We keep losing work at chip packaging houses because we have nothing for 200 mm wafers. I want a fully automatic dicing saw with two spindles. The operator puts in a cassette of wafers on tape frames, walks away, and gets them back diced, washed and dry. Plan on about 200 machines a year. Build cost has to stay under €120,000 each.

What it has to fit: steel tape frames, 250 mm bore, 296 mm outside, 276 mm across the flats, 1.2 mm thick. Cassettes are 290 mm square, up to 10 kg loaded, with the top slot 180 mm above the foot. Hub blades are 55.56 mm with a 19.05 mm bore, rated to 60,000 rpm, and customers will want all of that. The factory gives us 200–240 V three-phase on a 30 A feed, air at 0.5–0.6 MPa, deionised water, cooling water, 32 mm drain hoses, and an exhaust pipe of 114 mm outside diameter coming down behind the machine. The room is held at 20–25 °C. Deionised water and silicon slurry will be on everything near the cut, all day.

Targets: 10 wafers an hour with 5 mm square dice at a 50 mm/s feed, and every cut within 5 microns of its street across the whole wafer. Floor space is dear, so no more than 1,350 mm wide and 1,450 mm deep with the doors shut and everything that sticks out counted. It must stand under a 2,400 mm ceiling and weigh no more than 1,700 kg. One person must be able to change blades from the front. Doors to the cutting and handling areas have to stay locked until everything behind them has stopped.

**Design reasoning**

**What 10 wafers an hour means**

One wafer every 360 s. Dice of 5 mm need about 40 streets each way, 80 cuts, so 40 passes with two blades. A pass is about 220 mm: 4.4 s at 50 mm/s, and about 5 s with return, lift and index. Cutting takes 200 s. The other 160 s must cover exchange and alignment, so washing has to run beside the next cut.

**Where everything stands**

| Choice | Taken | Alternative, and why it loses |
|---|---|---|
| Stations | Washer, chuck and cassette in a row at the front, cutting behind | Cassette in front of the chuck: 1,309 + 290 = 1,599 mm deep, over 1,450 |
| Drives | On a shelf above the bridge | Side cabinet: the servo drives are 170 mm deep, 1,185 + 170 = 1,355 mm before any wall |
| Spindles | Coaxial, blades facing | Side by side: 72 mm bodies add 72 mm to each pass, 1.44 s × 40 = 58 s a wafer |
| Spindle bearings | Air films | Ball bearings: even a 15 mm bore runs at n·d = 900,000 all day, and wear shows as chipping |
| Table feed | Ball screw, 20 mm lead | Linear motor: saves at most about 0.3 s a return, 12 s a wafer, for more money |

The table runs front to back under a fixed bridge that carries both heads. Two transfer arms share the handling. The lower one moves dry frames between cassette, chuck and washer; the upper one carries wet frames to the washer, and its shield closes the washer's opening.

**Travels that cover the wafer**

- The chuck loads 352 mm in front of the blades. It must pass them by 100 mm of wafer and about 8 mm of blade run-out, 460 mm in all. The stroke is 490 mm, which leaves 30 mm for stopping.
- At 3,000 rpm the 20 mm lead gives 1,000 mm/s.
- Each blade parks 160 mm outside the chuck's centre and travels 265 mm, to 105 mm past it. Either blade can therefore cut every street.
- The shaft tips stand 17 mm past the blades, so the blades come no closer than 34 mm. Normally each takes half the wafer, 100 mm apart.

**Holding 5 microns in a 5 K room**

A steel screw grows 11.5 × 10⁻⁶ × 200 mm × 5 K = 11.5 µm, and more as its motor warms it, so the screw cannot be the measure. Each head has a 0.1 µm linear scale on the bridge. The scale grows with the iron by about as much, so each microscope must measure two streets far apart on every wafer to correct it. The spindle grows too, between its hanger and the blade: 11 × 10⁻⁶ × 110 mm × 5 K = 6 µm, so the microscope must also measure its blade's own cuts and correct the offset.

The base and bridge are cast iron. Solid, the base would weigh about 0.17 m³ × 7,200 = 1,220 kg, most of the allowance, so it is cored, with walls of about 30 to 45 mm. Washer, elevator and arms are fixed to the welded frame rather than to the base or bridge, which keeps their knocks farther from the cut.

**A spindle for 60,000 rpm**

The shaft has 28 mm journals in two bronze sleeves, each 55 mm long, with a 0.01 mm film all round. A 38 mm collar between them takes thrust. The built-in motor sits behind the rear sleeve in a water jacket. Journal drag is 1.85 × 10⁻⁵ × 0.0097 m² × (88 m/s)² / 10⁻⁵ m = about 140 W.

The housing's flat underside lies 25.5 mm below the axis and a new blade reaches 27.8 mm. With the blade on the chuck face, the body clears that face by 2.3 mm. Four clamps hold the tape frame low, with their fingers 1 mm below the chuck face.

Both blades turn the same way, so the second spindle has left-hand threads.

**Keeping slurry off the guides**

Pleated bellows cover the rails and shed water into a gutter on each side. A collar on the table's cover reaches 5 mm into a groove under the turning hub. A stainless partition with one opening for the table separates cutting from handling, with a water curtain behind it and an air curtain in front.

**Pieces, materials and processes at 200 a year**

| Pieces | Material | Process, and what it asks |
|---|---|---|
| Base, bridge, elevator column | GJL-300 iron | Sand cast; draft, and raised seats that keep the milled area small |
| Table and head slides | GJL-300 iron | Milled, nickel plated |
| Frame | S235 | Sawn tube, welded; the four base pads are faced together afterwards |
| Outer panels, console | DC01, 1.5 and 2 mm | Laser cut, bent, powder coated; no tooling |
| Gutters, cutting room, washer tub | 304, 2 mm | Laser cut, bent, welded, passivated |
| Cutting chuck; washer chuck | 304; 6061 | Turned; the washer's is aluminium to keep the spinning mass low |
| Porous chuck plates | Alumina | Pressed, fired, ground |
| Spindle shafts | 440C | Turned, hardened, ground, balanced |
| Bearing sleeves | CuSn12 | Turned, honed, ground to suit each housing |
| Handling arms and carriages, motor housings | 6061, some 5052 | Milled or laser cut; anodised |
| Windows and clear doors | Acrylic | Laser cut, some bent |

**Where the cost aim decides**

Eight axes (both heads' index and lift, elevator, spray arm, both transfer arms) use stepper motors on two four-axis drivers. Only table feed, table rotation and washer get servo drives. The table and bridge use the same 760 mm rail, four per machine.

**Bought parts**

Rails, ball screws, motors, drives, cylinders, valves, bellows, scales, microscopes, blades, sensors and door locks.

**Order of assembly**

1. Weld and coat the frame; bring the base in from the rear.
2. Fit feed, water case, table and chuck; then the elevator.
3. Fit the cutting room; lower the bridge in with its slides; hang the spindles and microscopes.
4. Fit partition, washer and arms.
5. Fit drives, utilities, cables and hoses.
6. Close with panels, console and doors.

**Check against the brief**

The model doesn't yet include the stiffer spindle shaft, the elevator's guard and the sensor for the clamps' fingers that are required below.

| Target | Verdict |
|---|---|
| 1,350 mm wide | Met: 1,185 mm over the door hinges |
| 1,450 mm deep | Met: 1,309 mm, screen handle to exhaust elbow |
| 2,400 mm ceiling | Met: 2,125 mm to the top of the light tower |
| 1,700 kg | Not shown: 1,500 kg dry is only a budget; the pieces' masses must be summed before release, and the first machine is to be weighed |
| 10 wafers an hour | To be tested; cutting uses 200 of 360 s |
| Back in the cassette washed and dry | To be tested; the washer has a water and air nozzle and spins at 3,000 rpm |
| 5 µm | To be tested |
| 60,000 rpm | Missed: this shaft isn't safe at full speed; to be tested once it is stiffer, see below |
| Frames, cassettes, blades | Met: 277.5 mm inspection slot, slots up to 200 mm above the cassette's foot reach transfer height, 19.04 mm blade seat; the elevator pushes 2π × 0.9 N·m × 0.9 / 0.005 m = 1,018 N, against 98 N for a 10 kg cassette and the weight of its stage |
| Factory supplies | Met at the connections: the branch circuits are planned for 24.9 A in all on the 30 A feed; air, water, drain and exhaust connections are at the rear. Spindle stiffness with the air at 0.5 MPa is to be tested |
| Water and slurry | Mostly stainless steel, anodised aluminium and alumina at the cut; deionised water attacks brass, so the air fittings on the table's hub, clamps and spindles, the spindles' power sockets and the holders of their earthing brushes are stainless ones; life to be tested |
| Blade change from the front | To be tested; the blades are about 550 mm behind the door pane, and the water nozzles swing up |
| Locked doors | Missed in part: both clear doors lock until the spindle and servo drives report standstill or, after a stop, the spindles' longest run-down has passed, but the stepper drivers and cylinders have no contact for that, so the safety controller must also cut their torque and air, and wait until they have run down, before it unlocks; the three lower doors have only cam locks or a magnet and no switch, and an arm can reach the elevator behind the right one, or from the others through the 280 − 130 = 150 mm under the base; before release a guard screwed to the frame must close the elevator off behind all three, as a plate does the washer's drive behind the left door. Still to be worked out is its outline round the posts, hinges and lock keepers |
| €120,000 | Not costed; parts and assembly must be priced before release; steppers, shared rails and untooled sheet metal serve it |

**Weak spots; all but the first and third I accept for now**

- The spindle's first bending mode is estimated only 5% above top speed. That and the warm film gap must be measured on the first spindle. The trade keeps about 20% clear, so before release and any full-speed run the shaft must be stiffened until the mode lies above 1.2 × 60,000 = 72,000 rpm; thicker journals would add drag. At the same mass that takes (72,000 / 63,000)² = 1.31 times the stiffness. Still to be worked out is where to gain it: in the 14 mm seat under the rotor, which needs a motor with a larger rotor bore, or in the journals.
- The washer's first whirl is estimated at 5,000 rpm against 3,000 running.
- One pressure switch shows that the frame clamps have air, not that each has shut. A finger left up could meet a blade, so this stays open: a sensor must see all four down before the table goes under the bridge. Its place is still to be worked out.
- The blade height sensors have rinsing and drying jets but no lids.
- Hose openings in the cutting room's ceiling seals stay open; the exhaust draws air in through them.
- Lightly loaded pieces have few screws: the elevator rails are screwed every 120 mm.

design.py (build123d, millimetres) builds the pieces and their assembly, and ends with product, the parts list, where each made piece names the folder of its shop programs. Its other words: bodies: what moves as one, the first standing still; joins: how the copies of a body hold; joints: a tree, each at 0 in the pose drawn; couples: gears, screws, belts and cables; order: each copy with the way it comes from, and how far; show: about six seconds of the product at work; slings: cloth or cord fast to two bodies; yearly: how many are made in a year; spec: the ratings, loads, sizes and flows of such a product; drives: what moves each axis; tools: tool points with their payload; harnesses: wires and cables with their ends, holds and runs, cut to length. Part 1 of 11:

FILE: design.py
"""Fully automatic dual-spindle dicing saw for 200 mm wafers.

+x is the machine's front, +y its right. Spinner, chuck and cassette stand in a row at the front; the X axis carries
the chuck back under two facing air spindles on a bridge. Pieces that repeat or move are built round their own
origin or their module's datum; castings and fixed sheet metal round the middle of the footprint.
"""

import math
from collections import defaultdict, namedtuple
from contextlib import contextmanager
from itertools import count, cycle

from build123d import *


# Skin
REAR, FACE, SIDE, TOP = -540, 540, 590, 1820
SEAM, SPLIT = 960, 90  # between lower and upper panels; between cutting room and handling
DOOR_FACE, DOOR_DEPTH, DOOR_GAP = 465, 19, 3
CONSOLE_RIGHT, CONSOLE_BACK, CONSOLE_FOOT, BROW = -147, 436, 662, 1748
FLAP_LOW, FLAP_HIGH, MONITOR_LOW, MONITOR_HIGH, MONITOR_BACK = 705, 910, 1125, 1580, 483
CONSOLE_MIDDLE = (CONSOLE_RIGHT - SIDE) / 2
SCREEN_W, SCREEN_H, SCREEN_Z = 306, 244, 1385
BAY_LEFT, MIDDLE_SILL, BAY_SILL, BAY_TRIM, BAY_EDGE = 268, 894, 564, 622, 668
SKIN, SHEET, PANE = 1.5, 2, 5
EDGE, LAP = 20, 50  # a panel's plain fold, and one that lies on the frame
VENT_COLUMNS, VENT_LOW, VENT_PITCH, VENT_ROWS, VENT_W, VENT_H = (-173.5, -128.5, -68.5, -23.5), 1583, 10, 16, 36, 5
METER_WINDOW, METER_BACK, METER_X, METER_Z = (-466, -340, 815, 946), -540, (-430, -406, -382, -358), 876
PORT_X, USB_Z, LAN_Z = 409, 808, 761
ANCHOR_X, ANCHOR_W, ANCHOR_H, ANCHOR_REACH, ANCHOR_T = (-318, 226), 54, 44, 62, 5
ANCHOR_HOLE, ANCHOR_PITCH, ANCHOR_DROP = 11, 20, 26
STOP_Y, SWITCH_Y, SWITCH_Z = -236, (-510, -465, -420, -375), 1034
FLAP_PIN, MONITOR_PIN, SIDE_HINGE_X, SIDE_HINGE_Z, CHUCK_HINGE_Z = (528, 899), (478.5, -155), 305, (850, 1630), (1060, 1650)
LOCKS = {"Middle door": (218, 502, (0, 1, 0)), "Right door": (553, 522, (0, 0, -1))}  # y, z and the way of the cam
TOWER = (20, -367)
BAR_Z, BAR_SPAN, HANDLE_Z, HANDLE_SPAN = 1184, 305, 1036, 160
INTERLOCK_Z = HANDLE_Z  # a pull on the handle goes straight into the lock
EXHAUST_Y, EXHAUST_Z, ELBOW_X, ELBOW_R, PIPE_D, STUB_D = -460, 1096, -651, 62, 114, 106  # PVC pipe, nominal 100

# Frame
FRAME_REAR, FRAME_FRONT, FRAME_SIDE, FRAME_LOW, FRAME_TOP = -518, 440, 568, 62, 1798
SILL, POST, SLIM, LEG = 60, 40, 30, 80  # square tubes
FLOOR_T = 8
FLOOR = FRAME_LOW + SILL + FLOOR_T
WAIST, BEAM_RAIL, SHELF, TIE_TOP, SPINNER_RAIL = 956, 1280, 1572, 1788, 570  # tops of rails
PARTITION = SPLIT - SHEET
POST_X, POST_Y = (FRAME_REAR + POST / 2, PARTITION - POST / 2), FRAME_SIDE - POST / 2
FRONT_X, SLIM_Y = FRAME_FRONT - SLIM / 2, FRAME_SIDE - SLIM / 2
FRONT_POST_Y = (-SLIM_Y, CONSOLE_RIGHT - SHEET - SLIM / 2, BAY_LEFT - SLIM / 2)
SKIRT, EAVES = FRAME_LOW - SKIN, FRAME_TOP + SKIN
LEG_PAD, LEG_PAD_T, LEG_BOLTS, FOOT_BOSS_D, FOOT_THREAD = (140, 100), 20, 108, 50, 20
STRAP_T, TUBE_VENT, TUBE_VENT_AT, TIE_MIDDLE = 6, 4, 45, 250
CASTORS, CASTOR_STEM, CASTOR_TRAIL = [(x, hand * y) for x, y in ((-403, 360), (130, 440)) for hand in (-1, 1)], 16, 16
STILE_W, STILE_T, STILE_FACE, STILE_TOP = 50, 6, SIDE - 2 * PANE, 1760  # it carries the cassette door's hinges

# Stations
STATION_X, SPINNER_Y, CHUCK_Y, CASSETTE_Y = 262, -345, 45, 425
CHUCK_Z, DECK, TRANSFER_Z = 910, 920, 940
FRAME_SLOT = 277.5  # film frame 200: 276 over the flats
CHUCK_D, POROUS_D, POROUS_T, CHUCK_T, SPIGOT_D, SPIGOT_T, HUB_D = 210, 200, 5, 16, 170, 8, 190  # wafer chuck 200
CLAMP_R, CLAMP_Z, CLAMP_W, ROD_D, ROD_HALF, ROD_Z = 150, -15, 82, 6, 29, -31
CLAMP_LOW, CLAMP_PORT_Z, CLAMP_PORTS, ROD_ROOT = -44, -39, (146, 133), 72
CLAMP_INNER, CLAMP_LEDGE, CLAMP_REST, FILM_FRAME_T, FINGER_TIP, FINGER_T = 124, 138, -4.2, 1.2, 126, 2  # the film frame lies on the ledge, under the chuck's face
HUB_NECK, TABLE_END_T, TABLE_END_HALF = 110, 8, 110
HUB_FLOOR, HUB_FLAT, HUB_PORTS, HUB_PORT_Z, HUB_PORT_ANGLE = -CHUCK_T - SPIGOT_T - 0.5, 92, (-16.5, -5.5, 5.5, 16.5), -35, 135
VACUUM_D, VACUUM_SEAL, THETA_PILOT = 6, (8, 2), 60  # the seal: bore and cord
STEM_D, STEM_NOSE, STEM_SHOULDER, STEM_TIP, STEM_SINK = 34, 20, -50, -28.5, 5  # rotary union
STEM_WAYS = {"vacuum": (-5, 0), "open": (5, 0), "shut": (0, -11)}
STEM_SEALS, STEM_PCD, STEM_RECESS, STEM_PLAY = ((STEM_D, -55), (STEM_NOSE, -42), (STEM_NOSE, -31)), 25, 30, 0.15  # its play in the hub, a side
CHUCK_SCREW_Z, CHUCK_SCREW_L, CHUCK_SCREWS, DIMPLE_D, DIMPLE_RISE = -20.5, 8, (45, 225), 4.9, 0.3  # cone points bear on the dimples' lower flanks, and draw a chuck down
LABYRINTH_W, TABLE_LABYRINTH, SPINNER_LABYRINTH = 6, 7, 4  # the grooves under the hubs: width and depths
ROD_NOTCH, FINGER_HOLES, FINGER_DIMPLES = (108, 111), (132, 7.5), ((134, 149), 35)  # the last two: radii, and to each side
FRAME_REST, PENDULUM_R, PENDULUM_Z, PENDULUM_SLOT, PENDULUM_SWING, FORK = -2, 146, -8, 8, 30, 20  # the spinner's clamps
BLADE_D, BLADE_BORE, BLADE_T = 55.56, 19.05, 0.04  # hub blade

# Travels
X_TRAVEL, Y_TRAVEL, Z_TRAVEL, THETA_TRAVEL = 490, 265, 19.22, 380
Z_RESERVE = 2  # past the stroke at which a new blade meets the chuck, for wear and the build's tolerances
ELEVATOR_TRAVEL, SPINNER_LIFT, UPPER_LIFT, CENTRING_TRAVEL = 240, 60, 115, 14
LOWER_PICK, LOWER_GRIP = 25, 30  # the lower cylinder's stages: one sets the cups on a frame on the rails, the other the gripper level with it
LOWER_LIFT = LOWER_PICK + LOWER_GRIP  # both set the cups on a frame on the chuck or the spinner

# Base, bridge and slides
BASE_LOW, BASE_TOP, BASE_REAR, BASE_STEP, BASE_FRONT = 280, 680, -412, -160, 432
BASE_HALF, NOSE_HALF, CAST_WALL, ROOM_CORNER = 465, 170, 30, 22
DRAFT, STOCK, PAD, SHOULDER, BASE_PARTING = 1.1, 4, 6, 3.5, 625  # a pad's height over the cast skin; a rail's datum shoulder
CORE_HOLE, CORE_HOLES = 70, [(x, 480) for x in (-286, -75, 122, 318)]  # they also take lifting bars
LEGS = [(x, CHUCK_Y + hand * half) for x, half in zip(ANCHOR_X, (365, 150)) for hand in (-1, 1)]
X_SEAT, X_RAIL_HALF, X_SLIDE_T, TABLE_HALF = 695, 90, 25, 100
THETA_D, THETA_H = 150, 100
BRIDGE_REAR, BRIDGE_FACE, BRIDGE_TOP, BRIDGE_HALF, ARCH_HALF, ARCH_TOP = -405, -275, 1452, 460, 205, 1060
Z_RIB = 32
RIB, Y_RAIL_Z, Y_SCREW_Z, SCALE_Z = 30, (1150, 1350), 1250, 1410  # rails stand on ribs, to clear the screw
BLADE_X, BLADE_PARK, CARRIAGE_BEHIND = -90, 160, 110
BLADE_Z = CHUCK_Z + Z_TRAVEL + BLADE_D / 2
CARRIAGE_HALF, CARRIAGE_T, CARRIAGE_LOW, CARRIAGE_TOP, SEAL_HALF = 73, 15, 1108, 1410, 80
SCALE_Y, READER_BOLTS = 200, (46, 66)
READER_Y = SCALE_Y + Y_TRAVEL / 2 - BLADE_PARK - CARRIAGE_BEHIND  # at half stroke the head stands at the middle of its scale
Z_RAIL_HALF, Z_SLIDE_T, Z_SLIDE_LOW, Z_SLIDE_TOP = 42, 16, 1135, 1275
SCOPE_X, SCOPE_Y = -10, 40

# Spindle, from the blade's plane toward the tail
SPINDLE_D, SPINDLE_FLAT, SPINDLE_PAD, SPINDLE_EDGE, SPINDLE_BORE = 72, 25.5, 40, 6, 44
NOSE, BARREL, BARREL_END, TAIL = 12, 20, 222, 250
SHAFT_TIP, TAPER_START, FLANGE_FRONT, FLANGE_BACK, SEAT_START, SHAFT_END, TAPER = -17, -9.4, -10, 8, -4.6, 204, 1 / 6
JOURNAL_D, SLEEVE_L, COLLAR_D, COLLAR_T, AIR_GAP, THRUST_GAP = 28, 55, 38, 8, 0.01, 0.015
SLEEVE_PLAY = 0.003  # each sleeve is ground to suit its housing's honed bore, and each shaft to suit its sleeves
UNDERCUT_W, UNDERCUT_R = 2.5, 0.6  # room for the grinding wheel at the collar, round for the quench
MOTOR_START = BARREL + 2 * SLEEVE_L + COLLAR_T
POWER_WAY = (-12, 11)  # the socket in the tail cap
STATOR_D, STATOR_AT, ROTOR_SEAT, ROTOR_SHOULDER, ROTOR_AT, SHRINK_FIT = 38, 3, 14, 20, 11, 0.03
BLADE_SEAT, FLANGE_RIM, FLANGE_HOLLOW = BLADE_BORE - 0.01, (21, 24), 0.4  # blade spindle 19.05
JACKET_L, JACKET_SEALS, MOTOR_ROOM, TAIL_GASKET = 81, (5, 76), 238, 2
LOCK_PIN, LOCK_NOSE, LOCK_THREAD, LOCK_DEPTH = 4, 13.5, 10, 3.5  # the pin passes the spacer, and enters the rim of the thrust collar
AIR_WAY, COOLANT_WAYS, EXHAUST_WAY = (0, 29), ((-14, 29), (14, 29)), (-27, 0)
SPINDLE_WAYS = (AIR_WAY, *COOLANT_WAYS, EXHAUST_WAY)
NOZZLE_INLET, COOLER_HALF = 45, 5.5
NOZZLE_PIVOT = (19, SPINDLE_PAD + 9)
NOZZLE_BLOCK, NOZZLE_BLOCK_W, NOZZLE_ARM_W = (32, 52, -10, 30), 23, 12  # x and z of the block
SHOWER_Z, GALLERY_Z, WATER_WAY = -5, 6, 3.5
COVER_BACK, COVER_FRONT, COVER_LOW, COVER_GAP = -42, 9, -14, 2.25
BREAKAGE_Z, BREAKAGE_BOLT = 18, 36.5  # the fork over the axis; its screw before the axis
TIP_THREAD, HUB_THREAD, HUB_NUT_D, HUB_NUT_FACE, FLANGE_NUT_D, FLANGE_NUT_FLATS = 6, 18, 31, -5, 13, 11
ORIFICE, ORIFICE_FEED, ORIFICE_AT, ORIFICES, THRUST_FEED, THRUST_R, GALLERY_DEPTH, GALLERY_LAND = 0.4, 2.5, 8, 6, 0.7, 16.8, 2, 6

# Water case and cutting room
CASE_HALF, CASE_INNER, CASE_FLOOR, CASE_LIP, CASE_RIM = 188, 128, 790, 832, 880
BELLOWS_HALF, BELLOWS_TOP, BELLOWS_LOW, BELLOWS_EAR, BELLOWS_FLANGE = 150, 854, 812, 14, 4
PLEAT, BELLOWS_NECK, BELLOWS_BAR, BELLOWS_BAR_T, COVER_LAP = 12, 8, 12, 3, 5  # a clamp bar lies over the neck at each end, and the table's cover laps the joint
RUNWAY = 10  # the gutters' lips are folded over for the bellows' stiffeners to glide on
ROOM_BACK, ROOM_HALF, ROOM_TOP, TUNNEL_TOP, OPENING_TOP = -205, 524, 1100, 1030, 1085
CEILING_BELLOWS_X, CEILING_BELLOWS_END, TRACK_HALF, TRACK_T = BLADE_X + 22, 410, 100, 3  # their end from the X axis; their track
CEILING_BELLOWS_Z = ROOM_TOP + SHEET + TRACK_T + 0.1
DUCT = (-525, 205, 890, 1160)  # y and z of the exhaust box
DUCT_REAR = -476
MIST_OPENING, MIST_WEEP = 300, (40, 6)  # the way into the box, and a slot level with its floor through which it drains
ROOM_FRONT, WING_FALL, ROOM_FLANGE = PARTITION - SHEET, 12, 14

# Handling
ARM_BOX_FACE, ARM_BOX_LOW, ARM_BOX_RIGHT, ARM_SLOT = 198, 1224, 260, (1477, 1505)
BEAM_FACE, UPPER_RAIL_Z, UPPER_BELT_Z, LOWER_BELT_Z, LOWER_RAIL_Z = 108, 1491, 1425, 1345, 1290
COLUMN = (215, 313, -520, -432, 1101, 1563)  # the upper arm's cover
LOWER_ARM_Y, GRIP_REACH = 110, 50
CUP_H, CUP_HALF, PICKUP_T = 40, 96, 4
CUP_PRESS, JAW_OPEN, JAW_PLAY, JAW_T = 1, 3, 0.3, 2  # how far the lowest frame presses the cups' springs; the gripper's jaws
STAGE, STAGE_LOW, STAGE_TOP, STAGE_T = 290, 672, 740, 8
ELEVATOR_FACE, ELEVATOR_RAIL_HALF, ELEVATOR_ARM_HALF, ELEVATOR_Z = -10, 65, 33, 520
TUB = (96, 432, -526, -181, 780)  # x, y and floor
SPRAY_PIVOT, SPRAY_REACH, SPIN_MOTOR_Z = (130, -508), 210, 700
HOOD = (390, 305, STILE_FACE - STILE_T, 1500, 1765)  # face, y and z of the hood over the cassette
IONISER_X = 230
CASSETTE_SENSOR, FRAME_SENSOR = (315, 800), (STATION_X - 32, 850)  # y and z on the partition; x and z on the right gutter

# Standard parts
PITCH = {3: 0.5, 4: 0.7, 5: 0.8, 6: 1, 8: 1.25, 10: 1.5, 12: 1.75, 16: 2, 20: 2.5}
CLEARANCE = {3: 3.4, 4: 4.5, 5: 5.5, 6: 6.6, 8: 9, 10: 11, 12: 13.5}
CAP_HEAD = {3: 5.5, 4: 7, 5: 8.5, 6: 10, 8: 13, 10: 16, 12: 18}
KEY = {3: 2.5, 4: 3, 5: 4, 6: 5, 8: 6, 10: 8, 12: 10}
SCREW_LENGTHS = {3: (6, 10, 12, 20), 4: (6, 8, 10, 12, 16, 30), 5: (10, 12, 16, 20, 35), 6: (20, 25, 45), 10: (30,), 12: (50,)}  # those that the maker stocks
SCREW_STANDARD, COUNTERSUNK_HEAD = {"Cap": "ISO4762", "Button": "ISO7380", "Countersunk": "ISO10642"}, 2.24
SET_SCREW, FITTING_L, GUARDED_FITTING_L = 4, 23, 15
CORD, SQUEEZE, GASKET = 1.5, 0.8, 1  # O-rings and flat gaskets are squeezed to 0.8 of their thickness
BUFFER, SENSOR_ROOM = 8, 8
LATCH_W, LATCH_T, LATCH_TONGUE = 42, 25, 12  # a door switch reaches to its magnet, and bolts the tongue on it
HINGE_FOOT, HINGE_LEAF = 19, 4.5  # from the pin to the frame, and to the door
HINGE_HALF, FLAP_HINGE_HALF = 20, 150  # along the pin
PANE_X = FRAME_FRONT + HINGE_FOOT + HINGE_LEAF
PULLEY_D, PULLEY_FEED, BELT_T, BELT_SPAN = 31, 100, 2, 640
BELT_PITCH, TOOTH_GAP, TOOTH_H = 5, 3, 1.25  # T5

Guide = namedtuple("Guide", "size rail_h bolt sink height width length steel along across bite")
GUIDE_20 = Guide(20, 17.5, 5, 8.5, 30, 44, 77.5, 50.5, 36, 32, 5)
GUIDE_15 = Guide(15, 15, 4, 5.3, 28, 34, 61.4, 39.4, 26, 26, 4.5)
RAIL_PITCH = 60
RAILS = {"Long rail": (GUIDE_20, 760), "Elevator rail": (GUIDE_20, 340), "Z rail": (GUIDE_15, 160), "Upper arm rail": (GUIDE_15, 460), "Lower arm rail": (GUIDE_15, 580)}

Motor = namedtuple("Motor", "square bolts bolt flange spigot shaft reach length rated peak")
SERVO = Motor(60, 49.5, 5, 7.5, 50, 14, 30, 100, 1.27, 3.8)
STEPPER = Motor(56, 47.1, 4, 5, 38.1, 8, 21, 76, 0.9, 1.9)  # NEMA 23

# A ball screw with its nut, fixed pair of bearings, coupling, tail bearing and motor; low and rise: from its axis to its seat and to its slide
Feed = namedtuple("Feed", "name d lead end end_l nut_d nut_l flange flat pcd angle fixed coupling tail low rise motor")
FEED_20 = Feed("Feed", 20, 20, 12, 20, 39, 47, 62, 46, 50, 30, (15, 32, 18), (40, 44), (15, 32, 9), 45, 45, SERVO)
FEED_16 = Feed("Index", 16, 5, 10, 15, 28, 50, 48, 40, 38, 45, (12, 28, 16), (25, 32), (10, 26, 8), 30, 30, STEPPER)
BALL_SCREWS = {"X ball screw": (FEED_20, 560), "Long ball screw": (FEED_16, 340), "Elevator ball screw": (FEED_16, 315), "Z ball screw": (FEED_16, 90)}
NUT_FLANGE, NUT_BLOCK, NUT_BOLTS, LOCK_NUT, HOUSING_FOOT, TAIL_BLOCK = 10, 28, 20, 8, 12, 16
FIXED_AT, RETAINER_L, RETAINER_PITCH, TAIL_WALL = -14, 7, 1.5, 3

Ram = namedtuple("Ram", "bore stroke width depth guide spread gap", defaults=[12])  # air cylinders with two guide rods
RAMS = {"Upper": Ram(16, UPPER_LIFT, 64, 30, 10, 22), "Lower": Ram(16, LOWER_LIFT, 64, 30, 10, 22, 5), "Spinner": Ram(32, SPINNER_LIFT, 90, 42, 20, 32)}
RAM_DEAD, RAM_PLATE, AIR = 38, 10, 0.5  # AIR in MPa
SWIVEL, SWIVEL_L, SWIVEL_SHAFT, SWIVEL_REACH = 18, 44, 5, 36  # miniature air rotary actuator
SWIVEL_BOLTS, SWIVEL_PORTS = [(-6, -7), (6, 7)], 16
AIR_SLIDE_HALF, AIR_SLIDE_X = 25, 131  # the lowered cups pass between the centring rails' slides

VALVES = ("cover 1", "cover 2", "lock 1", "lock 2", "upper lift", "lower pick", "lower grip", "gripper", "clamps", "spinner lift", "front rail", "rear rail", "curtain", "drying", "forks")

# Cased units: as sold, width, height, depth, finish, grams, poles or stations
UNITS = {
    "Spindle inverter": ("high-frequency inverter 2.2 kW, 230 V, 11 A, 1000 Hz, with safe torque off and standstill contact", 140, 170, 158, "dark grey plastic", 2200, 1),
    "Servo drive": ("servo drive 0.4 kW, 230 V, 2.8 A, with safe torque off and standstill contact", 40, 168, 170, "black plastic", 1000, 1),
    "Stepper driver": ("four-axis stepper driver 230 V, 160 V bus, 4 x 3 A, logic 24 V, with brake outputs, two scale inputs and safe torque off", 96, 150, 97, "black paint", 1300, 4),
    "Computer": ("industrial computer with motion controller, 24 V 90 W", 260, 300, 110, "grey paint", 6000, 20),
    "Mains filter": ("three-phase mains filter 250 V, 30 A", 150, 70, 60, "aluminium", 1100, 1),
    "Main breaker": ("moulded-case earth-leakage breaker 3-pole 30 A with terminal covers and lockable rotary handle", 75, 130, 68, "black plastic", 950, 3),
    "Valve manifold": ("manifold of fifteen 5/2 solenoid valves with silencers, 24 V 1 W each, a pressure switch in one outlet and a terminal for nine sensors", 204, 80, 55, "light grey plastic", 1300, 21),
    "Vacuum ejector": ("manifold of four vacuum ejectors with valves and pressure switches, 24 V 8 W", 90, 90, 70, "white plastic", 700, 6),
    "Water valve": ("manifold of five solenoid valves 2/2 for pure water, 24 V 5 W each, with a flow switch in both cutting outlets and three M8 sockets", 150, 70, 60, "light grey plastic", 1250, 6),
    "Coolant manifold": ("flow and return manifold, tube 10 to twice tube 6, with a flow switch 24 V and a check valve in each return", 100, 40, 40, "stainless steel", 500, 2),
    "Ioniser": ("ionising blower 24 V 12 W", 140, 140, 60, "white plastic", 700, 14),
}
DIN_UNITS = {
    "Contactor": ("contactor 3-pole 32 A with mirror contact, coil 24 V, for DIN rail", 45, 80, 86, "light grey plastic", 420, 3),
    "Circuit protector": ("miniature circuit breaker 3-pole C16, for DIN rail", 54, 85, 70, "white plastic", 340, 3),
    "Terminal row": ("row of sixteen terminals 6 mm2, four of them earthed to the rail, for DIN rail", 132, 56, 47, "grey plastic", 280, 16),
    "Power supply": ("power supply 230 V to 24 V, 480 W, for DIN rail", 65, 124, 127, "aluminium", 1000, 1),
    "Fuse module": ("24 V distributor with ten electronic fuses of 1 to 10 A, for DIN rail", 62, 100, 75, "grey plastic", 220, 1),
    "Safety relay": ("safety controller 24 V, four two-channel inputs, six outputs, run-down timer, for DIN rail", 45, 100, 88, "yellow plastic", 240, 2),
    "IO module": ("fieldbus input and output module, 48 in, 32 out, 24 V, for DIN rail", 140, 100, 75, "dark grey plastic", 560, 1),
}
DRIVE_PLATE_X, DRIVE_Z, CONTROL_Z, REAR_PLATE_X, FAN_X, FAN_Z = -20, 1684, 1720, -420, (-151, -46), 1658
BREAKER, MAINS_Y, INLET_Z, POWER_RAIL_Z, POWER_DUCT_Z = (130, 650), 398, FLOOR + 45, 400, (300, 510)
BREAKER_BOSS, HATCH_HALF, HATCH_Z, INLET_T = 56, 420, (240, 545), 5

# Ways for cables and hoses
WAY_T, TRAY_TOP, ARM_TRAY_TOP, ARM_BRACKET_TOP, TIE_HOLE, TIE_HALF = 3, 604, 1370, 1254, 4, 4.5
LADDER_Y, LADDER_X = POST + WAY_T - FRAME_SIDE, FRAME_REAR + POST + WAY_T  # the faces of the left ladder and the rear one
LEFT_LADDER, REAR_LADDER = (-326, -208), (374, 516)
# Inside sizes; ahead: how much nearer to the bend its moving end stands than its fixed one; overrun: how much nearer it can still go
Chain = namedtuple("Chain", "height width radius travel ahead overrun", defaults=[0])
CHAINS = {"X chain": Chain(15, 30, 63, X_TRAVEL, X_TRAVEL / 2), "Y chain": Chain(28, 38, 63, Y_TRAVEL, Y_TRAVEL / 2),
          "Upper chain": Chain(12, 20, 48, 390, 195), "Lower chain": Chain(12, 20, 48, 510, 205, GRIP_REACH)}
LINK, CHAIN_BAR, CHAIN_CHEEK, CHAIN_EAR, TIE_BACK = 26, 2, 5, 10, 10
SHOE_T, SHOE_CHEEK, SHOE_BOLT, SHOE_PLAY = 3, 1.5, 3, 0.3  # the shoe joins a chain's last link to its carrier
X_CHAIN_Y, X_CHAIN_END, Y_CHAIN_X, Y_CHAIN_END, ARM_CHAIN_X = -156, 38, -76, 141, 166  # the moving ends, from their slides' middles
DUCTS = {"Shelf duct": (100, 40, 880), "Plate duct": (40, 40, 440)}  # width, height, length
AIR_GROMMET_Z, CONSOLE_GROMMET = 210, (-500, 1108)
SHELF_DUCT, HEAD_SLOT, PLATE_GAP = (-285, 60), 135, (-380, 1645)  # the slots from the X axis; the drive plate's corner that is cut away
BEAM_HOLES = {"upper": (-140, 1383, 22), "lower": (-180, 1348, 22), "upper home": (-378, 1447.5, 14), "lower home": (71, 1322.5, 14)}  # y, z, diameter
GROMMETS = {"Grommet": (14, 18), "Hose grommet": (10.2, 14), "Small grommet": (6.2, 10)}  # bore, and hole in the sheet


# ---------------------------------------------------------------- features, called inside a BuildPart

CUT = Mode.SUBTRACT
FRONT, BACK, RIGHT, LEFT, UP, DOWN = (1, 0, 0), (-1, 0, 0), (0, 1, 0), (0, -1, 0), (0, 0, 1), (0, 0, -1)
BOTH = (-1, 1)


def at(origin=(0, 0, 0), z=UP, x=None):
    """The place whose origin, z axis and x axis are these."""
    return Plane(origin, x or (RIGHT if abs(z[0]) == 1 else FRONT), z).location


def axes(origin, z, y):
    """The place whose origin, z axis and y axis are these."""
    return at(origin, z, tuple(Vector(y).cross(Vector(z))))


def side(way, level, frame=Location()):
    """A face that looks that way and lies at that level of a frame; on(face, centres) gives places on it."""
    return frame, way, level


def on(face, centres):
    """Places on a face, with z outward; the centres are y z, x z or x y, as in a sketch."""
    frame, way, level = face
    k = [abs(w) for w in way].index(1)
    return [frame * at((*centre[:k], level, *centre[k:]), way) for centre in centres]


def block(x0, x1, y0, y1, z0, z1, mode=Mode.ADD):
    with Locations(((x0 + x1) / 2, (y0 + y1) / 2, (z0 + z1) / 2)):
        Box(abs(x1 - x0), abs(y1 - y0), abs(z1 - z0), mode=mode)


def across(axis, start, end):
    """The sketch plane from which an extrusion runs from start to end; its axes are y z, x z or x y."""
    return {"x": Plane.YZ.offset(min(start, end)), "y": Plane.XZ.offset(-max(start, end)), "z": Plane.XY.offset(min(start, end))}[axis]


def rod(axis, d, start, end, centres=((0, 0),), mode=Mode.ADD):
    with BuildSketch(across(axis, start, end)) as section:
        with Locations(*centres):
            Circle(d / 2)
    extrude(section.sketch, abs(end - start), mode=mode)


def bore(axis, d, start, end, centres=((0, 0),)):
    rod(axis, d, start, end, centres, CUT)


def prism(axis, corners, start, end, mode=Mode.ADD):
    """An outline extruded along an axis; a third number at a corner rounds it."""
    plane = across(axis, start, end)
    with BuildSketch(plane) as section:
        with BuildLine():
            Polyline(*[c[:2] for c in corners], close=True)
        make_face()
        for radius in sorted({c[2] for c in corners if len(c) > 2 and c[2]}):
            fillet([section.vertices().sort_by_distance((*c[:2], 0))[0] for c in corners if c[2:] == (radius,)], radius)
    extrude(section.sketch, abs(end - start), dir=plane.z_dir, mode=mode)


def rect(u0, u1, v0, v1, radius=0):
    return [(u0, v0, radius), (u1, v0, radius), (u1, v1, radius), (u0, v1, radius)]


def square(width, height, radius=0):
    return rect(-width / 2, width / 2, -height / 2, height / 2, radius)


def grid(us, vs):
    return [(u, v) for u in us for v in vs]


def pair(half, middle=0):
    return (middle - half, middle + half)


def ring(d, number, start=0):
    return [polar(d / 2, start + 360 * k / number) for k in range(number)]


def polar(radius, angle):
    return (radius * math.cos(math.radians(angle)), radius * math.sin(math.radians(angle)))


def hexagon(flats):
    return ring(flats / math.cos(math.radians(30)), 6)


def chamfered(corners):
    """An outline in which a third number at a corner chamfers it."""
    points, outline = [Vector(*corner[:2]) for corner in corners], []
    for k, (corner, here) in enumerate(zip(corners, points)):
        ends = [here + (other - here).normalized() * corner[2] for other in (points[k - 1], points[(k + 1) % len(points)])] if corner[2:] else [here]
        outline += [(end.X, end.Y) for end in ends]
    return outline


def turned(profile, mode=Mode.ADD):
    """A profile of (radius, z) or (radius, z, chamfer) revolved about z."""
    with BuildSketch(Plane.XZ) as section:
        with BuildLine():
            Polyline(*chamfered(profile), close=True)
        make_face()
    revolve(section.sketch, Axis.Z, mode=mode)


def groove(d, depth, start, end):
    turned([(d / 2 - depth, start), (d / 2 + 0.1, start), (d / 2 + 0.1, end), (d / 2 - depth, end)], CUT)


def ring_groove(bore_d, z):
    """For an O-ring that seals in a bore."""
    groove(bore_d, SQUEEZE * CORD, *pair(1, z))


def drafted(axis, corners, start, end, edge=0, angle=DRAFT, mode=Mode.ADD):
    """A cast body or room that narrows from start to end, where its edge is rounded."""
    with BuildPart(mode=Mode.PRIVATE) as body:
        prism(axis, corners, start, end)
        way = Vector(*[(end > start) * 2 - 1 if name == axis else 0 for name in "xyz"])
        neutral = Plane([start * (name == axis) for name in "xyz"], z_dir=way)
        draft(body.faces().filter_by(lambda face: abs(face.normal_at().dot(way)) < 0.5), neutral, angle)
        if edge:
            fillet(body.faces().sort_by(Axis((0, 0, 0), way))[-1].edges(), edge)
    add(body.part, mode=mode)


def blend(part, plane, level, radius):
    """Fillets round the ribs and pads that stand on a cast face."""
    face = part.faces().filter_by(plane).filter_by(lambda face: abs(face.center().dot(plane.z_dir) - level) < 0.01).sort_by(SortBy.AREA)[-1]
    fillet([edge for wire in face.inner_wires() for edge in wire.edges()], radius)


Facing = namedtuple("Facing", "way level span radius", defaults=[0])


def face_off(facings):
    """A casting's machined faces; span: u0, u1, v0, v1 as in a sketch; with a radius it is a pocket."""
    for way, level, span, radius in facings:
        prism("xyz"[[abs(w) for w in way].index(1)], rect(*span, radius), level, level + 100 * sum(way), CUT)


def folded(axis, line, t, start, end):
    """Sheet of thickness t along a line that runs round the outside of its first bend; the inside radius is t, or a corner's third number."""
    points = [Vector(*p[:2]) for p in line]
    if (points[1] - points[0]).cross(points[2] - points[1]).Z < 0:
        line, points = line[::-1], points[::-1]
    normals = [Vector(UP).cross(b - a).normalized() for a, b in zip(points, points[1:])]
    near, far = [], []
    for k, corner in enumerate(points):
        before, after = normals[max(k - 1, 0)], normals[min(k, len(normals) - 1)]
        other = corner + (before + after) * (t / (1 + before.dot(after)))
        inside, turn = (line[k][2:] or (t,))[0], before.cross(after).Z
        radii = (0, 0) if abs(turn) < 1e-6 else (inside + t, inside) if turn > 0 else (inside, inside + t)
        near.append((corner.X, corner.Y, radii[0]))
        far.append((other.X, other.Y, radii[1]))
    prism(axis, near + far[::-1], start, end)


def pan(way, level, edges, t, depths):
    """A panel whose face looks that way at a level; edges: u0, u1, v0, v1 as in a sketch, each folded back by its depth."""
    k = [abs(w) for w in way].index(1)
    u, v = (n for n in range(3) if n != k)
    for a, b, (a0, a1, b0, b1), (first, last, low, high) in ((u, v, edges, depths), (v, u, edges[2:] + edges[:2], depths[2:] + depths[:2])):
        line = [(a0, level - way[k] * first)] * bool(first) + [(a0, level), (a1, level)] + [(a1, level - way[k] * last)] * bool(last)
        folded("xyz"[b], [p if a < k else p[::-1] for p in line], t, b0 + 2 * t * bool(low), b1 - 2 * t * bool(high))


def bent_tube(corners, radius, d, wall=0):
    with BuildLine() as path:
        FilletPolyline(*corners, radius=radius)
    with BuildSketch(Plane(corners[0], z_dir=Vector(corners[1]) - Vector(corners[0]))) as section:
        Circle(d / 2)
        if wall:
            Circle(d / 2 - wall, mode=CUT)
    sweep(section.sketch, Wire(path.edges()))


Hole = namedtuple("Hole", "mouth way d depth kind lead thread pitch tip", defaults=("drilled", 0, 0, 0, False))


def holes(name, face, centres, d, depth, kind="drilled", **more):
    """Holes square to a face of that piece: drilled, sunk (with a flat floor), reamed or tapped; lead: the chamfer at the mouth; tip: the drill's point is drawn."""
    HOLES[name].update(Hole(point(place), heading(place, DOWN), d, depth, kind, **more) for place in on(face, centres))


def core_d(hole):
    return round(hole.d - hole.pitch, 1 if hole.pitch else 2)


def drill(part, name):
    """Cuts the piece's own holes and those that its fixings ask for; a drill that would leave a skin goes through."""
    blank, drilled, cutters = part.solid(), [], defaultdict(list)
    for hole in sorted(HOLES[name]):
        mouth, beyond = Plane(hole.mouth, z_dir=hole.way).offset(-0.01), math.ceil(hole.depth + 0.3 * hole.d + 0.5)
        if "bought" not in PIECES[name] and hole.kind == "tapped" and not blank.is_inside(mouth.offset(beyond).origin):
            hole = hole._replace(depth=beyond)
        drilled.append(hole)
        for d, depth in ((core_d(hole), hole.depth), (hole.d, hole.thread)):
            if depth:
                cutters[d].append(Solid.make_cylinder(d / 2, depth + 0.01, mouth))
        if hole.lead:
            cutters[0].append(Solid.make_cone(hole.d / 2 + hole.lead, hole.d / 2 - hole.lead, 2 * hole.lead, mouth))
        if hole.tip:
            cutters[0].append(Solid.make_cone(hole.d / 2, 0, 0.3 * hole.d, mouth.offset(hole.depth + 0.01)))
    for d in sorted(cutters, reverse=True):
        add(cutters[d], mode=CUT)
    DRILLED[name] = blank, drilled


# ---------------------------------------------------------------- parts list, places, fixings and order

PIECES, PLACES, HOLES, BODY_OF, JOINS, ORDER = {}, defaultdict(list), defaultdict(set), {}, [], []
JOINTS, COUPLES, DRIVES, FOLDING = [], [], [], []
DRILLED = {}  # each piece before it is drilled, and its holes
ROLES, DUCT_GAPS = {}, defaultdict(set)  # the copies that cables and hoses serve, by their job; where bundles leave a duct


def made(material, finish, *names, **more):
    for name in names:
        PIECES[name] = {"folder": name.lower().replace(" ", "_").replace("-", "_"), "material": material, "finish": finish, **more}


def bought(name, sold_as, material, finish, grams, **more):
    PIECES[name] = {"bought": sold_as, "material": material, "finish": finish, "grams": grams, **more}


def thread(d, start, end, male=True, pitch=None, **more):
    return {"male": male, "d": d, "pitch": pitch or PITCH[d], "from": (0, 0, start), "to": (0, 0, end), **more}


def xyz(vector):
    return tuple(round(v, 4) + 0 for v in vector)


def point(frame, local=(0, 0, 0)):
    return xyz((frame * Pos(*local)).position)


def heading(frame, local=UP):
    return xyz((frame * Pos(*local)).position - frame.position)


def place_of(copy):
    name, _, number = copy.rpartition("-")
    return PLACES[name][int(number) - 1]


def copy_of(name, place, body="frame"):
    PLACES[name].append(place)
    copy = f"{name}-{len(PLACES[name])}"
    BODY_OF[copy] = body
    return copy


def put(copies, way, travel=60):
    """A step of the order. way: the side from which the copies come, a list of moves from their place outward, or how they are laid in place."""
    move = {"path": way} if isinstance(way, list) else {"in_place": way} if isinstance(way, str) else {"from": way, "travel": travel}
    ORDER.append({"put": list(copies), **move})


def fit(name, place=Location(), way=UP, body="frame", travel=60, **joins):
    """Puts one copy in, and joins it: weld=[copies], press=[copies] and so on."""
    copy = copy_of(name, place, body)
    put([copy], way, travel)
    JOINS.extend([copy, other, how] for how, others in joins.items() for other in others)
    return copy


def fit_unit(fixed, moving, place, way, stays, moves, travel=60, moving_place=None):
    """Puts in the fixed and the moving part of a bought unit."""
    parts = copy_of(fixed, place, stays), copy_of(moving, moving_place or place, moves)
    put(parts, way, travel)
    return parts


@contextmanager
def aside(name, way, travel=60):
    """What is fitted in this block is built on the bench, and then goes in as one."""
    first = len(ORDER)
    yield
    steps = ORDER[first:]
    ORDER[first:] = [step for step in steps if "group" in step] + [{"group": name, "steps": [step for step in steps if "group" not in step]}]
    put(["@" + name], way, travel)


def hole(copy, place, d, start, end, kind="drilled", **more):
    """A hole in that copy's piece, from start to end below a place."""
    holes(copy.rpartition("-")[0], side(UP, -start, place_of(copy).inverse() * place), [(0, 0)], d, round(end - start, 2), kind, **more)


def list_thread(copy, place, size, start, end, pitch=None):
    """A bought piece lists its tapped holes."""
    entry, local = PIECES[copy.rpartition("-")[0]], place_of(copy).inverse() * place
    listed = {"male": False, "d": size, "pitch": pitch or PITCH[size], "from": point(local, (0, 0, -start)), "to": point(local, (0, 0, -end))}
    if "bought" in entry and listed not in entry.setdefault("threads", []):
        entry["threads"].append(listed)


def tapped(copy, place, size, start, bite, pitch=None):
    """A tapped hole for a screw that goes in by bite, with the tap's run-out and the drill's beyond it."""
    pitch = pitch or PITCH[size]
    if "bought" in PIECES[copy.rpartition("-")[0]]:
        hole(copy, place, size, start, start + bite + 0.5)
        list_thread(copy, place, size, start, start + bite + 0.5, pitch)
    else:
        run_out = math.ceil(2 * pitch)
        hole(copy, place, size, start, start + bite + 2 * run_out, "tapped", thread=round(bite + run_out, 2), pitch=pitch)


def screw(through, into, size, grip, face, centres, head="Cap", sunk=0, bite=None, out=()):
    """Screws at the centres on a face, through grip mm of one or more copies into another; sunk: the depth of their counterbores; out: their further way, once drawn."""
    length = min(n for n in SCREW_LENGTHS[size] if n >= grip - sunk + (bite or 1.5 * size))
    name, through, screws = f"{head} screw M{size}x{length}", [through] if isinstance(through, str) else through, []
    PIECES[name] = {"bought": f"{SCREW_STANDARD[head]} M{size}x{length}", "material": "stainless steel 304", "finish": "stainless steel"}
    for place in on(face, centres):
        for copy in through:
            hole(copy, place, CLEARANCE[size], 0, grip, lead=round((COUNTERSUNK_HEAD * size - CLEARANCE[size]) / 2, 2) if head == "Countersunk" else 0)
        if sunk:
            hole(through[0], place, CAP_HEAD[size] + 1, 0, sunk, "sunk")
        tapped(into, place, size, grip, length + sunk - grip)
        screws.append(copy_of(name, place * Pos(0, 0, -sunk), BODY_OF[into]))
    put(screws, [heading(place, (0, 0, length + sunk + 2)), *out])


def screw_in(name, into, size, bite, places, pitch=None, travel=30):
    """Parts with a stud of their own: feet, buffers, cups, fittings."""
    PIECES[name].setdefault("threads", [thread(size, 0, -bite, pitch=pitch)])
    for place in places:
        tapped(into, place, size, 0, bite, pitch)
    return [fit(name, place, heading(place), BODY_OF[into], travel) for place in places]


def ports(name, into, face, centres):
    """Fittings or plugs in M5 ports."""
    return screw_in(name, into, 5, 4, on(face, centres))


def o_ring(inside, cord, place, body):
    name = f"O-ring {inside:g}x{cord:g}"
    PIECES[name] = {"bought": f"ORING {inside:g}x{cord:g}", "material": "rubber FKM"}
    return fit(name, place, "opened", body)


def set_screw(into, tip, wall, travel=0):
    """A set screw whose tip bears at a place, in a wall of that thickness."""
    hole(into, tip * Pos(0, 0, wall), SET_SCREW, 0, wall + 1, "tapped", thread=wall + 1, pitch=PITCH[SET_SCREW])
    list_thread(into, tip * Pos(0, 0, wall), SET_SCREW, 0, wall)
    fit("Set screw", tip * Pos(0, 0, SET_SCREW), heading(tip), BODY_OF[into], travel or wall + 2)


def joint(name, kind, on, place, span=None, **more):
    """A joint along the z axis of a place; the body that it moves has the joint's name."""
    JOINTS.append({"name": name, "type": kind, "on": on, "moves": name, "at": point(place), "axis": heading(place), **({"range": span} if span else {}), **more})


def drive(name, by, rated, peak, speed, brake=False):
    ROLES[name] = by[0]
    DRIVES.append({"joint": name, "by": by, "rated": round(rated, 3), "peak": round(peak, 3), "speed": speed, "brake": brake})


def copies(name, piece):
    return [place * piece for place in PLACES[name]]


# ---------------------------------------------------------------- sockets, holds and harnesses

Plug = namedtuple("Plug", "by reach proud width height mouth pitch", defaults=[0] * 6)  # reach: how far it stands out of a socket that is this proud, wide and high, or round
Lead = namedtuple("Lead", "kind d bend nets amps", defaults=("", 0))  # a hose, a cable or a set of wires; bend: its inner radius in diameters; # in a net stands for what it serves
Stop = namedtuple("Stop", "name words spot way reach up")  # an end, or a hold on a face that looks up
SOCKETS, HARNESSES, HOLD_NUMBERS = defaultdict(dict), [], count(1)
STRAIGHT_END, HAND_BREADTH, EASE = 7, 70, 0.3  # EASE: the share of a run's corners that stays in its cut length
NET_COLOURS = {"PE": "green-yellow", "+24V": "red", "GND": "blue"}
CORE_COLOURS = ("brown", "black", "grey", "white", "green", "yellow", "pink", "violet", "orange", "grey-pink", "red-blue", "white-green", "brown-green", "white-yellow", "yellow-brown", "white-grey")


def sockets(name, face, plug, **centres):
    for label, place in zip(centres, on(face, centres.values())):
        SOCKETS[name][label.replace("_", " ")] = plug, place


def add_sockets(name):
    """Called inside a BuildPart."""
    for plug, place in SOCKETS[name].values():
        if plug.proud:
            with BuildSketch(Plane(place).offset(-2)) as shroud:
                Rectangle(plug.width, plug.height) if plug.height else Circle(plug.width / 2)
                if plug.mouth:
                    Circle(plug.mouth / 2, mode=CUT)
            extrude(shroud.sketch, plug.proud + 2, dir=heading(place))


def socket(copy, label=None, **words):
    """An end on that socket of a copy, or on its only one."""
    choice = SOCKETS[copy.rpartition("-")[0]]
    (plug, place), = [choice[label]] if label else choice.values()
    mouth = place_of(copy) * place * Pos(0, 0, plug.proud)
    words |= {"on": copy, "by": plug.by, "at": point(mouth), "out": heading(mouth), "row": heading(mouth, FRONT)}
    words |= {"pitch": plug.pitch} if plug.pitch else {"keyed": "label sleeve"} if plug.reach and plug.proud else {}
    return Stop(f"{copy} {label}" if label else copy, words, mouth.position, Vector(heading(mouth)), plug.reach, None)


def angled(copy, label, leaves):
    end = socket(copy, label, exit=leaves)
    end.words["row"] = xyz(end.way.cross(Vector(leaves)))
    return end._replace(spot=end.spot + end.way * end.reach * 0.55, way=Vector(leaves), reach=end.reach * 0.55)


def holds(words, face, along, centres, gap=0.2):
    """along: an axis of the face's frame."""
    way = heading(face[0], [name == along for name in "xyz"])
    return [Stop(f"hold {next(HOLD_NUMBERS)}", words | {"along": way}, place.position, Vector(way), gap, Vector(heading(place))) for place in on(face, centres)]


def ties(copy, face, along, *centres, t=WAY_T, gap=0.2):
    """Cable ties, each through two holes in a wall of thickness t, or round the piece if t is 0."""
    stops = holds({"tie": copy}, face, along, centres, gap)
    for stop, s in grid(stops if t else (), BOTH):
        hole(copy, at(stop.spot + stop.up.cross(stop.way) * s * TIE_HALF, xyz(stop.up)), TIE_HOLE, 0, t)
    return stops


def tapes(copy, face, along, *centres):
    return holds({"by": "tape", "on": copy}, face, along, centres)


def held_by(copy, middle, along=UP):
    """A clip, grommet or gland that closes round the bundle."""
    way = heading(place_of(copy), along)
    return Stop(copy, {"by": copy, "along": way}, Vector(point(place_of(copy), middle)), Vector(way), 0, Vector())


def harness(name, after):
    HARNESSES.append((name, after, []))


def lay(lead, serves, *way):
    """A lead of the last harness: its two ends, and between them holds, corners and words for a run. The first lead that takes a run gives it its corners."""
    HARNESSES[-1][2].append((lead, serves.upper().replace(" ", "_"), way))


def slack(mm):
    return {"slack": mm}


def bundle_d(leads):
    return leads[0].d if len(leads) == 1 else 1.2 * math.hypot(*(lead.d for lead in leads))


def turn_at(before, corner, after):
    return math.radians((corner - before).get_angle(after - corner))


def course(ends, ways, corners, radius, straight):
    """A run's corners, with one before each end if it must turn to meet it squarely; its length through them; and what rounding them saves."""
    path = [ends[0], ends[0] + ways[0], *corners, ends[1] + ways[1], ends[1]]
    for _, (k, step) in grid(range(6), ((0, 1), (-1, -1))):
        turn = min(turn_at(path[k], path[k + step], path[k + 2 * step]), 2.1)
        path[k + step] = ends[k] + ways[k] * (radius * math.tan(turn / 2) + min(straight, (path[k + 2 * step] - ends[k]).length / 5))
    path = [ends[0], *(three[1] for three in zip(path, path[1:], path[2:]) if turn_at(*three) > 0.06), ends[1]]
    turns = [turn_at(*three) for three in zip(path, path[1:], path[2:])]
    return path[1:-1], sum((b - a).length for a, b in zip(path, path[1:])), radius * sum(2 * math.tan(turn / 2) - turn for turn in turns)


def rounded(path, radius):
    """The points through which the fitter leads a run: three round each corner, and one to each hand's breadth between them."""
    points = [path[0]]
    for three in zip(path, path[1:], path[2:]):
        corner, setback = three[1], radius * math.tan(min(turn_at(*three), 2.1) / 2)
        start, end = (corner + (far - corner) * min(setback / (far - corner).length, 0.8 if far in (path[0], path[-1]) else 0.45) for far in three[::2])
        points += [start, corner * 0.6 + (start + end) * 0.2, end] if setback > STRAIGHT_END else [corner]
    legs = [(a, b, math.ceil((b - a).length / HAND_BREADTH)) for a, b in zip(points, [*points[1:], path[-1]])]
    return [a + (b - a) * (k / steps) for a, b, steps in legs for k in range(steps)][1:] if path[2:] else []


def is_wire(lead):
    return "mm2" in lead.kind or "AWG" in lead.kind

def run_entry(items, leads, spots):
    """Wires, and cables in a duct, are dressed along their corners; other cables and hoses are cut to length, with some ease, and find their own shape."""
    stops, corners = (items[0], items[-1]), [Vector(item) for item in items[1:-1] if not isinstance(item, dict)]
    words = {word: value for item in items if isinstance(item, dict) for word, value in item.items()}
    ends = [spots[stop.name] for stop in stops]
    if "chain" in words:
        corners, length = [], sum(abs((corners[0] - spot).dot(stops[0].way)) for spot in ends) + math.pi * abs(ends[0].Z - ends[1].Z) / 2
    else:
        onward = [(corners or ends[::-1])[k] - ends[k] for k in (0, -1)]
        ways = [-stop.way if stop.up and stop.way.dot(ahead) < 0 else stop.way for stop, ahead in zip(stops, onward)]
        radius = max(lead.bend * lead.d for lead in leads) + bundle_d(leads) / 2
        corners, length, saved = course(ends, ways, corners, radius, STRAIGHT_END + bundle_d(leads) / 4)
        if words.get("inside", 0) > 0.6 * (length - saved):
            words, length = {"in": words["in"]}, 0
        elif all(map(is_wire, leads)) and "slack" not in words:
            words, length = {"dressed": True}, 0
        else:
            corners, length = rounded([ends[0], *corners, ends[1]], radius), length - (1 - EASE) * saved + words.get("slack", 0)
            words = {"cover": "ties"} if len(leads) > 3 and length > 150 and "slack" not in words else {}
    return {"via": [stops[0].name, math.ceil(length), *([round(v, 1) for v in corner] for corner in corners), stops[1].name], **words}


def harness_entry(name, after, lines):
    entry, stops, runs, passing = {"name": name, "after": after, "ends": {}, "holds": {}, "wires": [], "cables": []}, {}, {}, defaultdict(list)
    for lead, serves, way in lines:
        first, last, nets = way[0], way[-1], lead.nets.replace("#", serves + "_").split()
        cores = [(net, str(k + 1), NET_COLOURS.get(net.partition(">")[0], CORE_COLOURS[k]), lead.amps * (net != "PE")) for k, net in enumerate(nets)]
        for stop in (first, last):
            entry["ends"][stop.name] = {word: value.format(len(nets)) if word == "by" else value for word, value in stop.words.items()}
        if is_wire(lead):
            entry["wires"] += [[net, f"{first.name}.{pin}", f"{last.name}.{pin}", f"{lead.kind} {colour}", amps] for net, pin, colour, amps in cores]
        else:
            pins = {"cores": [[net, pin, pin, colour, amps] for net, pin, colour, amps in cores]} if cores else {}
            entry["cables"].append({"kind": lead.kind, "d": lead.d, "from": first.name, "to": last.name, **pins})
        marks = {item.name: k for k, item in enumerate(way) if isinstance(item, Stop)}
        stretches = {frozenset(names): way[marks[names[0]]:marks[names[1]] + 1] for names in zip(marks, list(marks)[1:])}
        stops, runs = stops | {name: way[k] for name, k in marks.items()}, stretches | runs
        for key in (*marks, *stretches):
            passing[key] += [lead] * (len(nets) if is_wire(lead) else 1)
    spots = {name: stop.spot + (stop.up * (stop.reach + bundle_d(passing[name]) / 2) if stop.up else stop.way * stop.reach) for name, stop in stops.items()}
    entry["holds"] = {name: stop.words | {"at": xyz(spots[name])} for name, stop in stops.items() if stop.up}
    return entry | {"runs": [run_entry(items, passing[key], spots) for key, items in runs.items()]}


# ---------------------------------------------------------------- bought: fasteners, guides, screws, motors, cylinders

def make_cap_screw(size, length):
    with BuildPart() as part:
        rod("z", size, -length, 0)
        rod("z", CAP_HEAD[size], 0, size)
        prism("z", hexagon(KEY[size]), 0.45 * size, size, CUT)
    return part.part


def make_button_screw(size, length):
    with BuildPart() as part:
        with Locations((0, 0, -size / 2)):
            Sphere(1.12 * size)
        rod("z", 1.9 * size, 0, 0.55 * size, mode=Mode.INTERSECT)
        rod("z", size, -length, 0)
        prism("z", hexagon(0.625 * size), 0.2 * size, size, CUT)
    return part.part


def make_countersunk_screw(size, length):
    head = COUNTERSUNK_HEAD * size / 2
    with BuildPart() as part:
        turned([(0, -length), (size / 2, -length), (size / 2, size / 2 - head), (head, 0), (0, 0)])
        prism("z", hexagon(2 * size / 3), -0.4 * size, 0, CUT)
    return part.part


def make_set_screw():
    with BuildPart() as part:
        rod("z", SET_SCREW, -SET_SCREW, 0)
        prism("z", hexagon(2), -1.5, 0, CUT)
    return part.part


def make_chuck_screw():
    """Round the apex of its cone."""
    radius, tip = SET_SCREW / 2, 0.5
    with BuildPart() as part:
        turned([(0, tip), (tip, tip), (radius, radius), (radius, tip + CHUCK_SCREW_L), (0, tip + CHUCK_SCREW_L)])
        prism("z", hexagon(2), CHUCK_SCREW_L - 2, tip + CHUCK_SCREW_L, CUT)
    return part.part


def make_circlip():
    groove_d, _, t = CIRCLIP
    with BuildPart() as part:
        rod("z", groove_d, 0, t)
        bore("z", groove_d - 7, 0, t, [(0, -0.9)])
        rod("z", 6, 0, t, grid(pair(6.2), [4.2 - groove_d / 2]))
        block(*pair(3.65), -groove_d, 0, 0, t, CUT)
        bore("z", 2.5, 0, t, grid(pair(6.2), [4.2 - groove_d / 2]))  # for the pliers
    return part.part


def make_nut(d, flats, height):
    with BuildPart() as part:
        prism("z", hexagon(flats), 0, height)
        bore("z", d, 0, height)
    return part.part


def make_ring(outside, inside, length):
    with BuildPart() as part:
        rod("z", outside, 0, length)
        bore("z", inside, 0, length)
    return part.part


def make_o_ring(inside, cord):
    with BuildPart() as part:
        Torus((inside + cord) / 2, cord / 2)
    return part.part


def make_dowel(d, length):
    with BuildPart() as part:
        turned([(0, 0), (d / 2, 0, d / 10), (d / 2, length, d / 10), (0, length)])
    return part.part


def make_port_plug():
    with BuildPart() as part:
        rod("z", 5, -4, 0)
        prism("z", hexagon(2.5), -2, 0, CUT)
    return part.part


def make_gland(d, flats, height, cable):
    with BuildPart() as part:
        turned([(0, -8), (d / 2, -8), (d / 2, 5.5), (0.55 * flats, 5.5), (0.55 * flats, height - 5), (d / 2, height), (0, height)])
        prism("z", hexagon(flats), 0, 3.5)
        bore("z", cable, -8, height)
    return part.part


def make_grommet(name):
    inside, neck = (d / 2 for d in GROMMETS[name])
    with BuildPart() as part:
        turned([(inside, 2, 0.8), (neck + 2, 2, 0.8), (neck + 2, 0), (neck, 0), (neck, -SHEET), (1.12 * neck, -SHEET), (1.12 * neck, -SHEET - 0.6), (neck - 0.5, -SHEET - 2), (inside, -SHEET - 2, 0.8)])
    return part.part


def make_clinch_nut():
    with BuildPart() as part:
        turned([(2, -0.9), (2.7, -0.9), (2.7, 0), (3.95, 0), (3.95, 2), (2, 2)])
    return part.part


def chain_size(chain):
    """Outside height and width of its links, and how far the bend's centre lies from the fixed end."""
    return chain.height + 2 * CHAIN_BAR, chain.width + 2 * CHAIN_CHEEK, (chain.travel / 2 + chain.ahead) / 2 + LINK


def carrier_level(chain):
    """From the seat of its fixed end to the carrier of its moving one."""
    return CHAIN_BAR + 2 * chain.radius + chain.height + SHOE_T


def make_chain(name):
    """The fixed end lies on z = 0 at x = 0, and the bend toward +x."""
    chain = CHAINS[name]
    height, width, bend = chain_size(chain)
    middle, round_bend = height / 2 + chain.radius, int(math.pi * chain.radius / LINK)
    links = [Pos(x + 1.5 * LINK, 0, middle + s * chain.radius) for s, start in ((-1, 0), (1, int(chain.ahead) + LINK)) for x in range(start, int(bend - 1.7 * LINK), LINK)]
    links += [Pos(bend, 0, middle) * Rot(0, 180 * (k + 0.5) / round_bend, 0) * Pos(0, 0, chain.radius) for k in range(round_bend)]
    with BuildPart() as part:
        for high, wide, mode in ((height, width, Mode.ADD), (chain.height, chain.width, CUT)):
            with BuildSketch(Plane.XZ) as band, Locations((bend, middle)):
                Circle(chain.radius + high / 2)
                Circle(chain.radius - high / 2, mode=CUT)
                Rectangle(middle, 2 * middle, align=(Align.MAX, Align.CENTER), mode=CUT)
                for s, start in ((-1, 0), (1, chain.ahead + LINK)):
                    with Locations((0, s * chain.radius)):
                        Rectangle(bend - start, high, align=(Align.MAX, Align.CENTER))
            extrude(band.sketch, wide / 2, both=True, mode=mode)
        with Locations(*links):
            Box(LINK / 2, chain.width, 1.5 * height, mode=CUT)  # between the cross bars
            with Locations(*[at((0, s * width / 2, 0), RIGHT) for s in BOTH]):
                Cylinder(height / 5, 1.6, mode=CUT)  # the links' pins
        block(0, LINK, *pair(width / 2 + CHAIN_EAR), 0, CHAIN_BAR)
        drill(part, name)
    return part.part


def make_chain_shoe(name):
    """Its sole lies on the carrier at z = 0, and its cheeks reach along +x to the pins of the chain's last link."""
    chain = CHAINS[name]
    height, width, _ = chain_size(chain)
    inside, pin, middle = width / 2 + SHOE_PLAY, chain.overrun + 1.5 * LINK, SHOE_T + chain.height / 2
    tip, (low, high) = pin + height / 2, pair(height / 2, middle)
    with BuildPart() as part:
        block(0, LINK - 1, *pair(inside + SHOE_CHEEK), 0, SHOE_T)
        for s in BOTH:
            prism("y", [(0, low), (tip, low, height / 2 - 1), (tip, high, height / 2 - 1), (0, high, 3)], s * inside, s * (inside + SHOE_CHEEK))
        bore("y", 0.4 * height, *pair(width), [(pin, middle)])
        drill(part, f"{name} shoe")
    return part.part


def make_duct(name):
    """Its fingers are broken out where a bundle leaves it."""
    width, height, length = DUCTS[name]
    with BuildPart() as part:
        block(*pair(length / 2), *pair(width / 2), 0, height)
        block(*pair(length / 2), *pair(width / 2 - 1.5), 1.5, height, CUT)
        with BuildSketch(Plane.XZ) as slots:
            with Locations((0, height)), GridLocations(20, 0, length // 20 - 1, 1):
                Rectangle(8, 2 * height - 20)
            with Locations(*grid(DUCT_GAPS[name], [height])):
                Rectangle(32, 2 * height - 3)
        extrude(slots.sketch, width, both=True, mode=CUT)
    return part.part


def make_home_sensor():
    """Round the middle of its sensing face."""
    with BuildPart() as part:
        prism("z", rect(-4, 19, -4, 4, 1), 0, SENSOR_ROOM - 0.6)
        add_sockets("Home sensor")
        drill(part, "Home sensor")
    return part.part
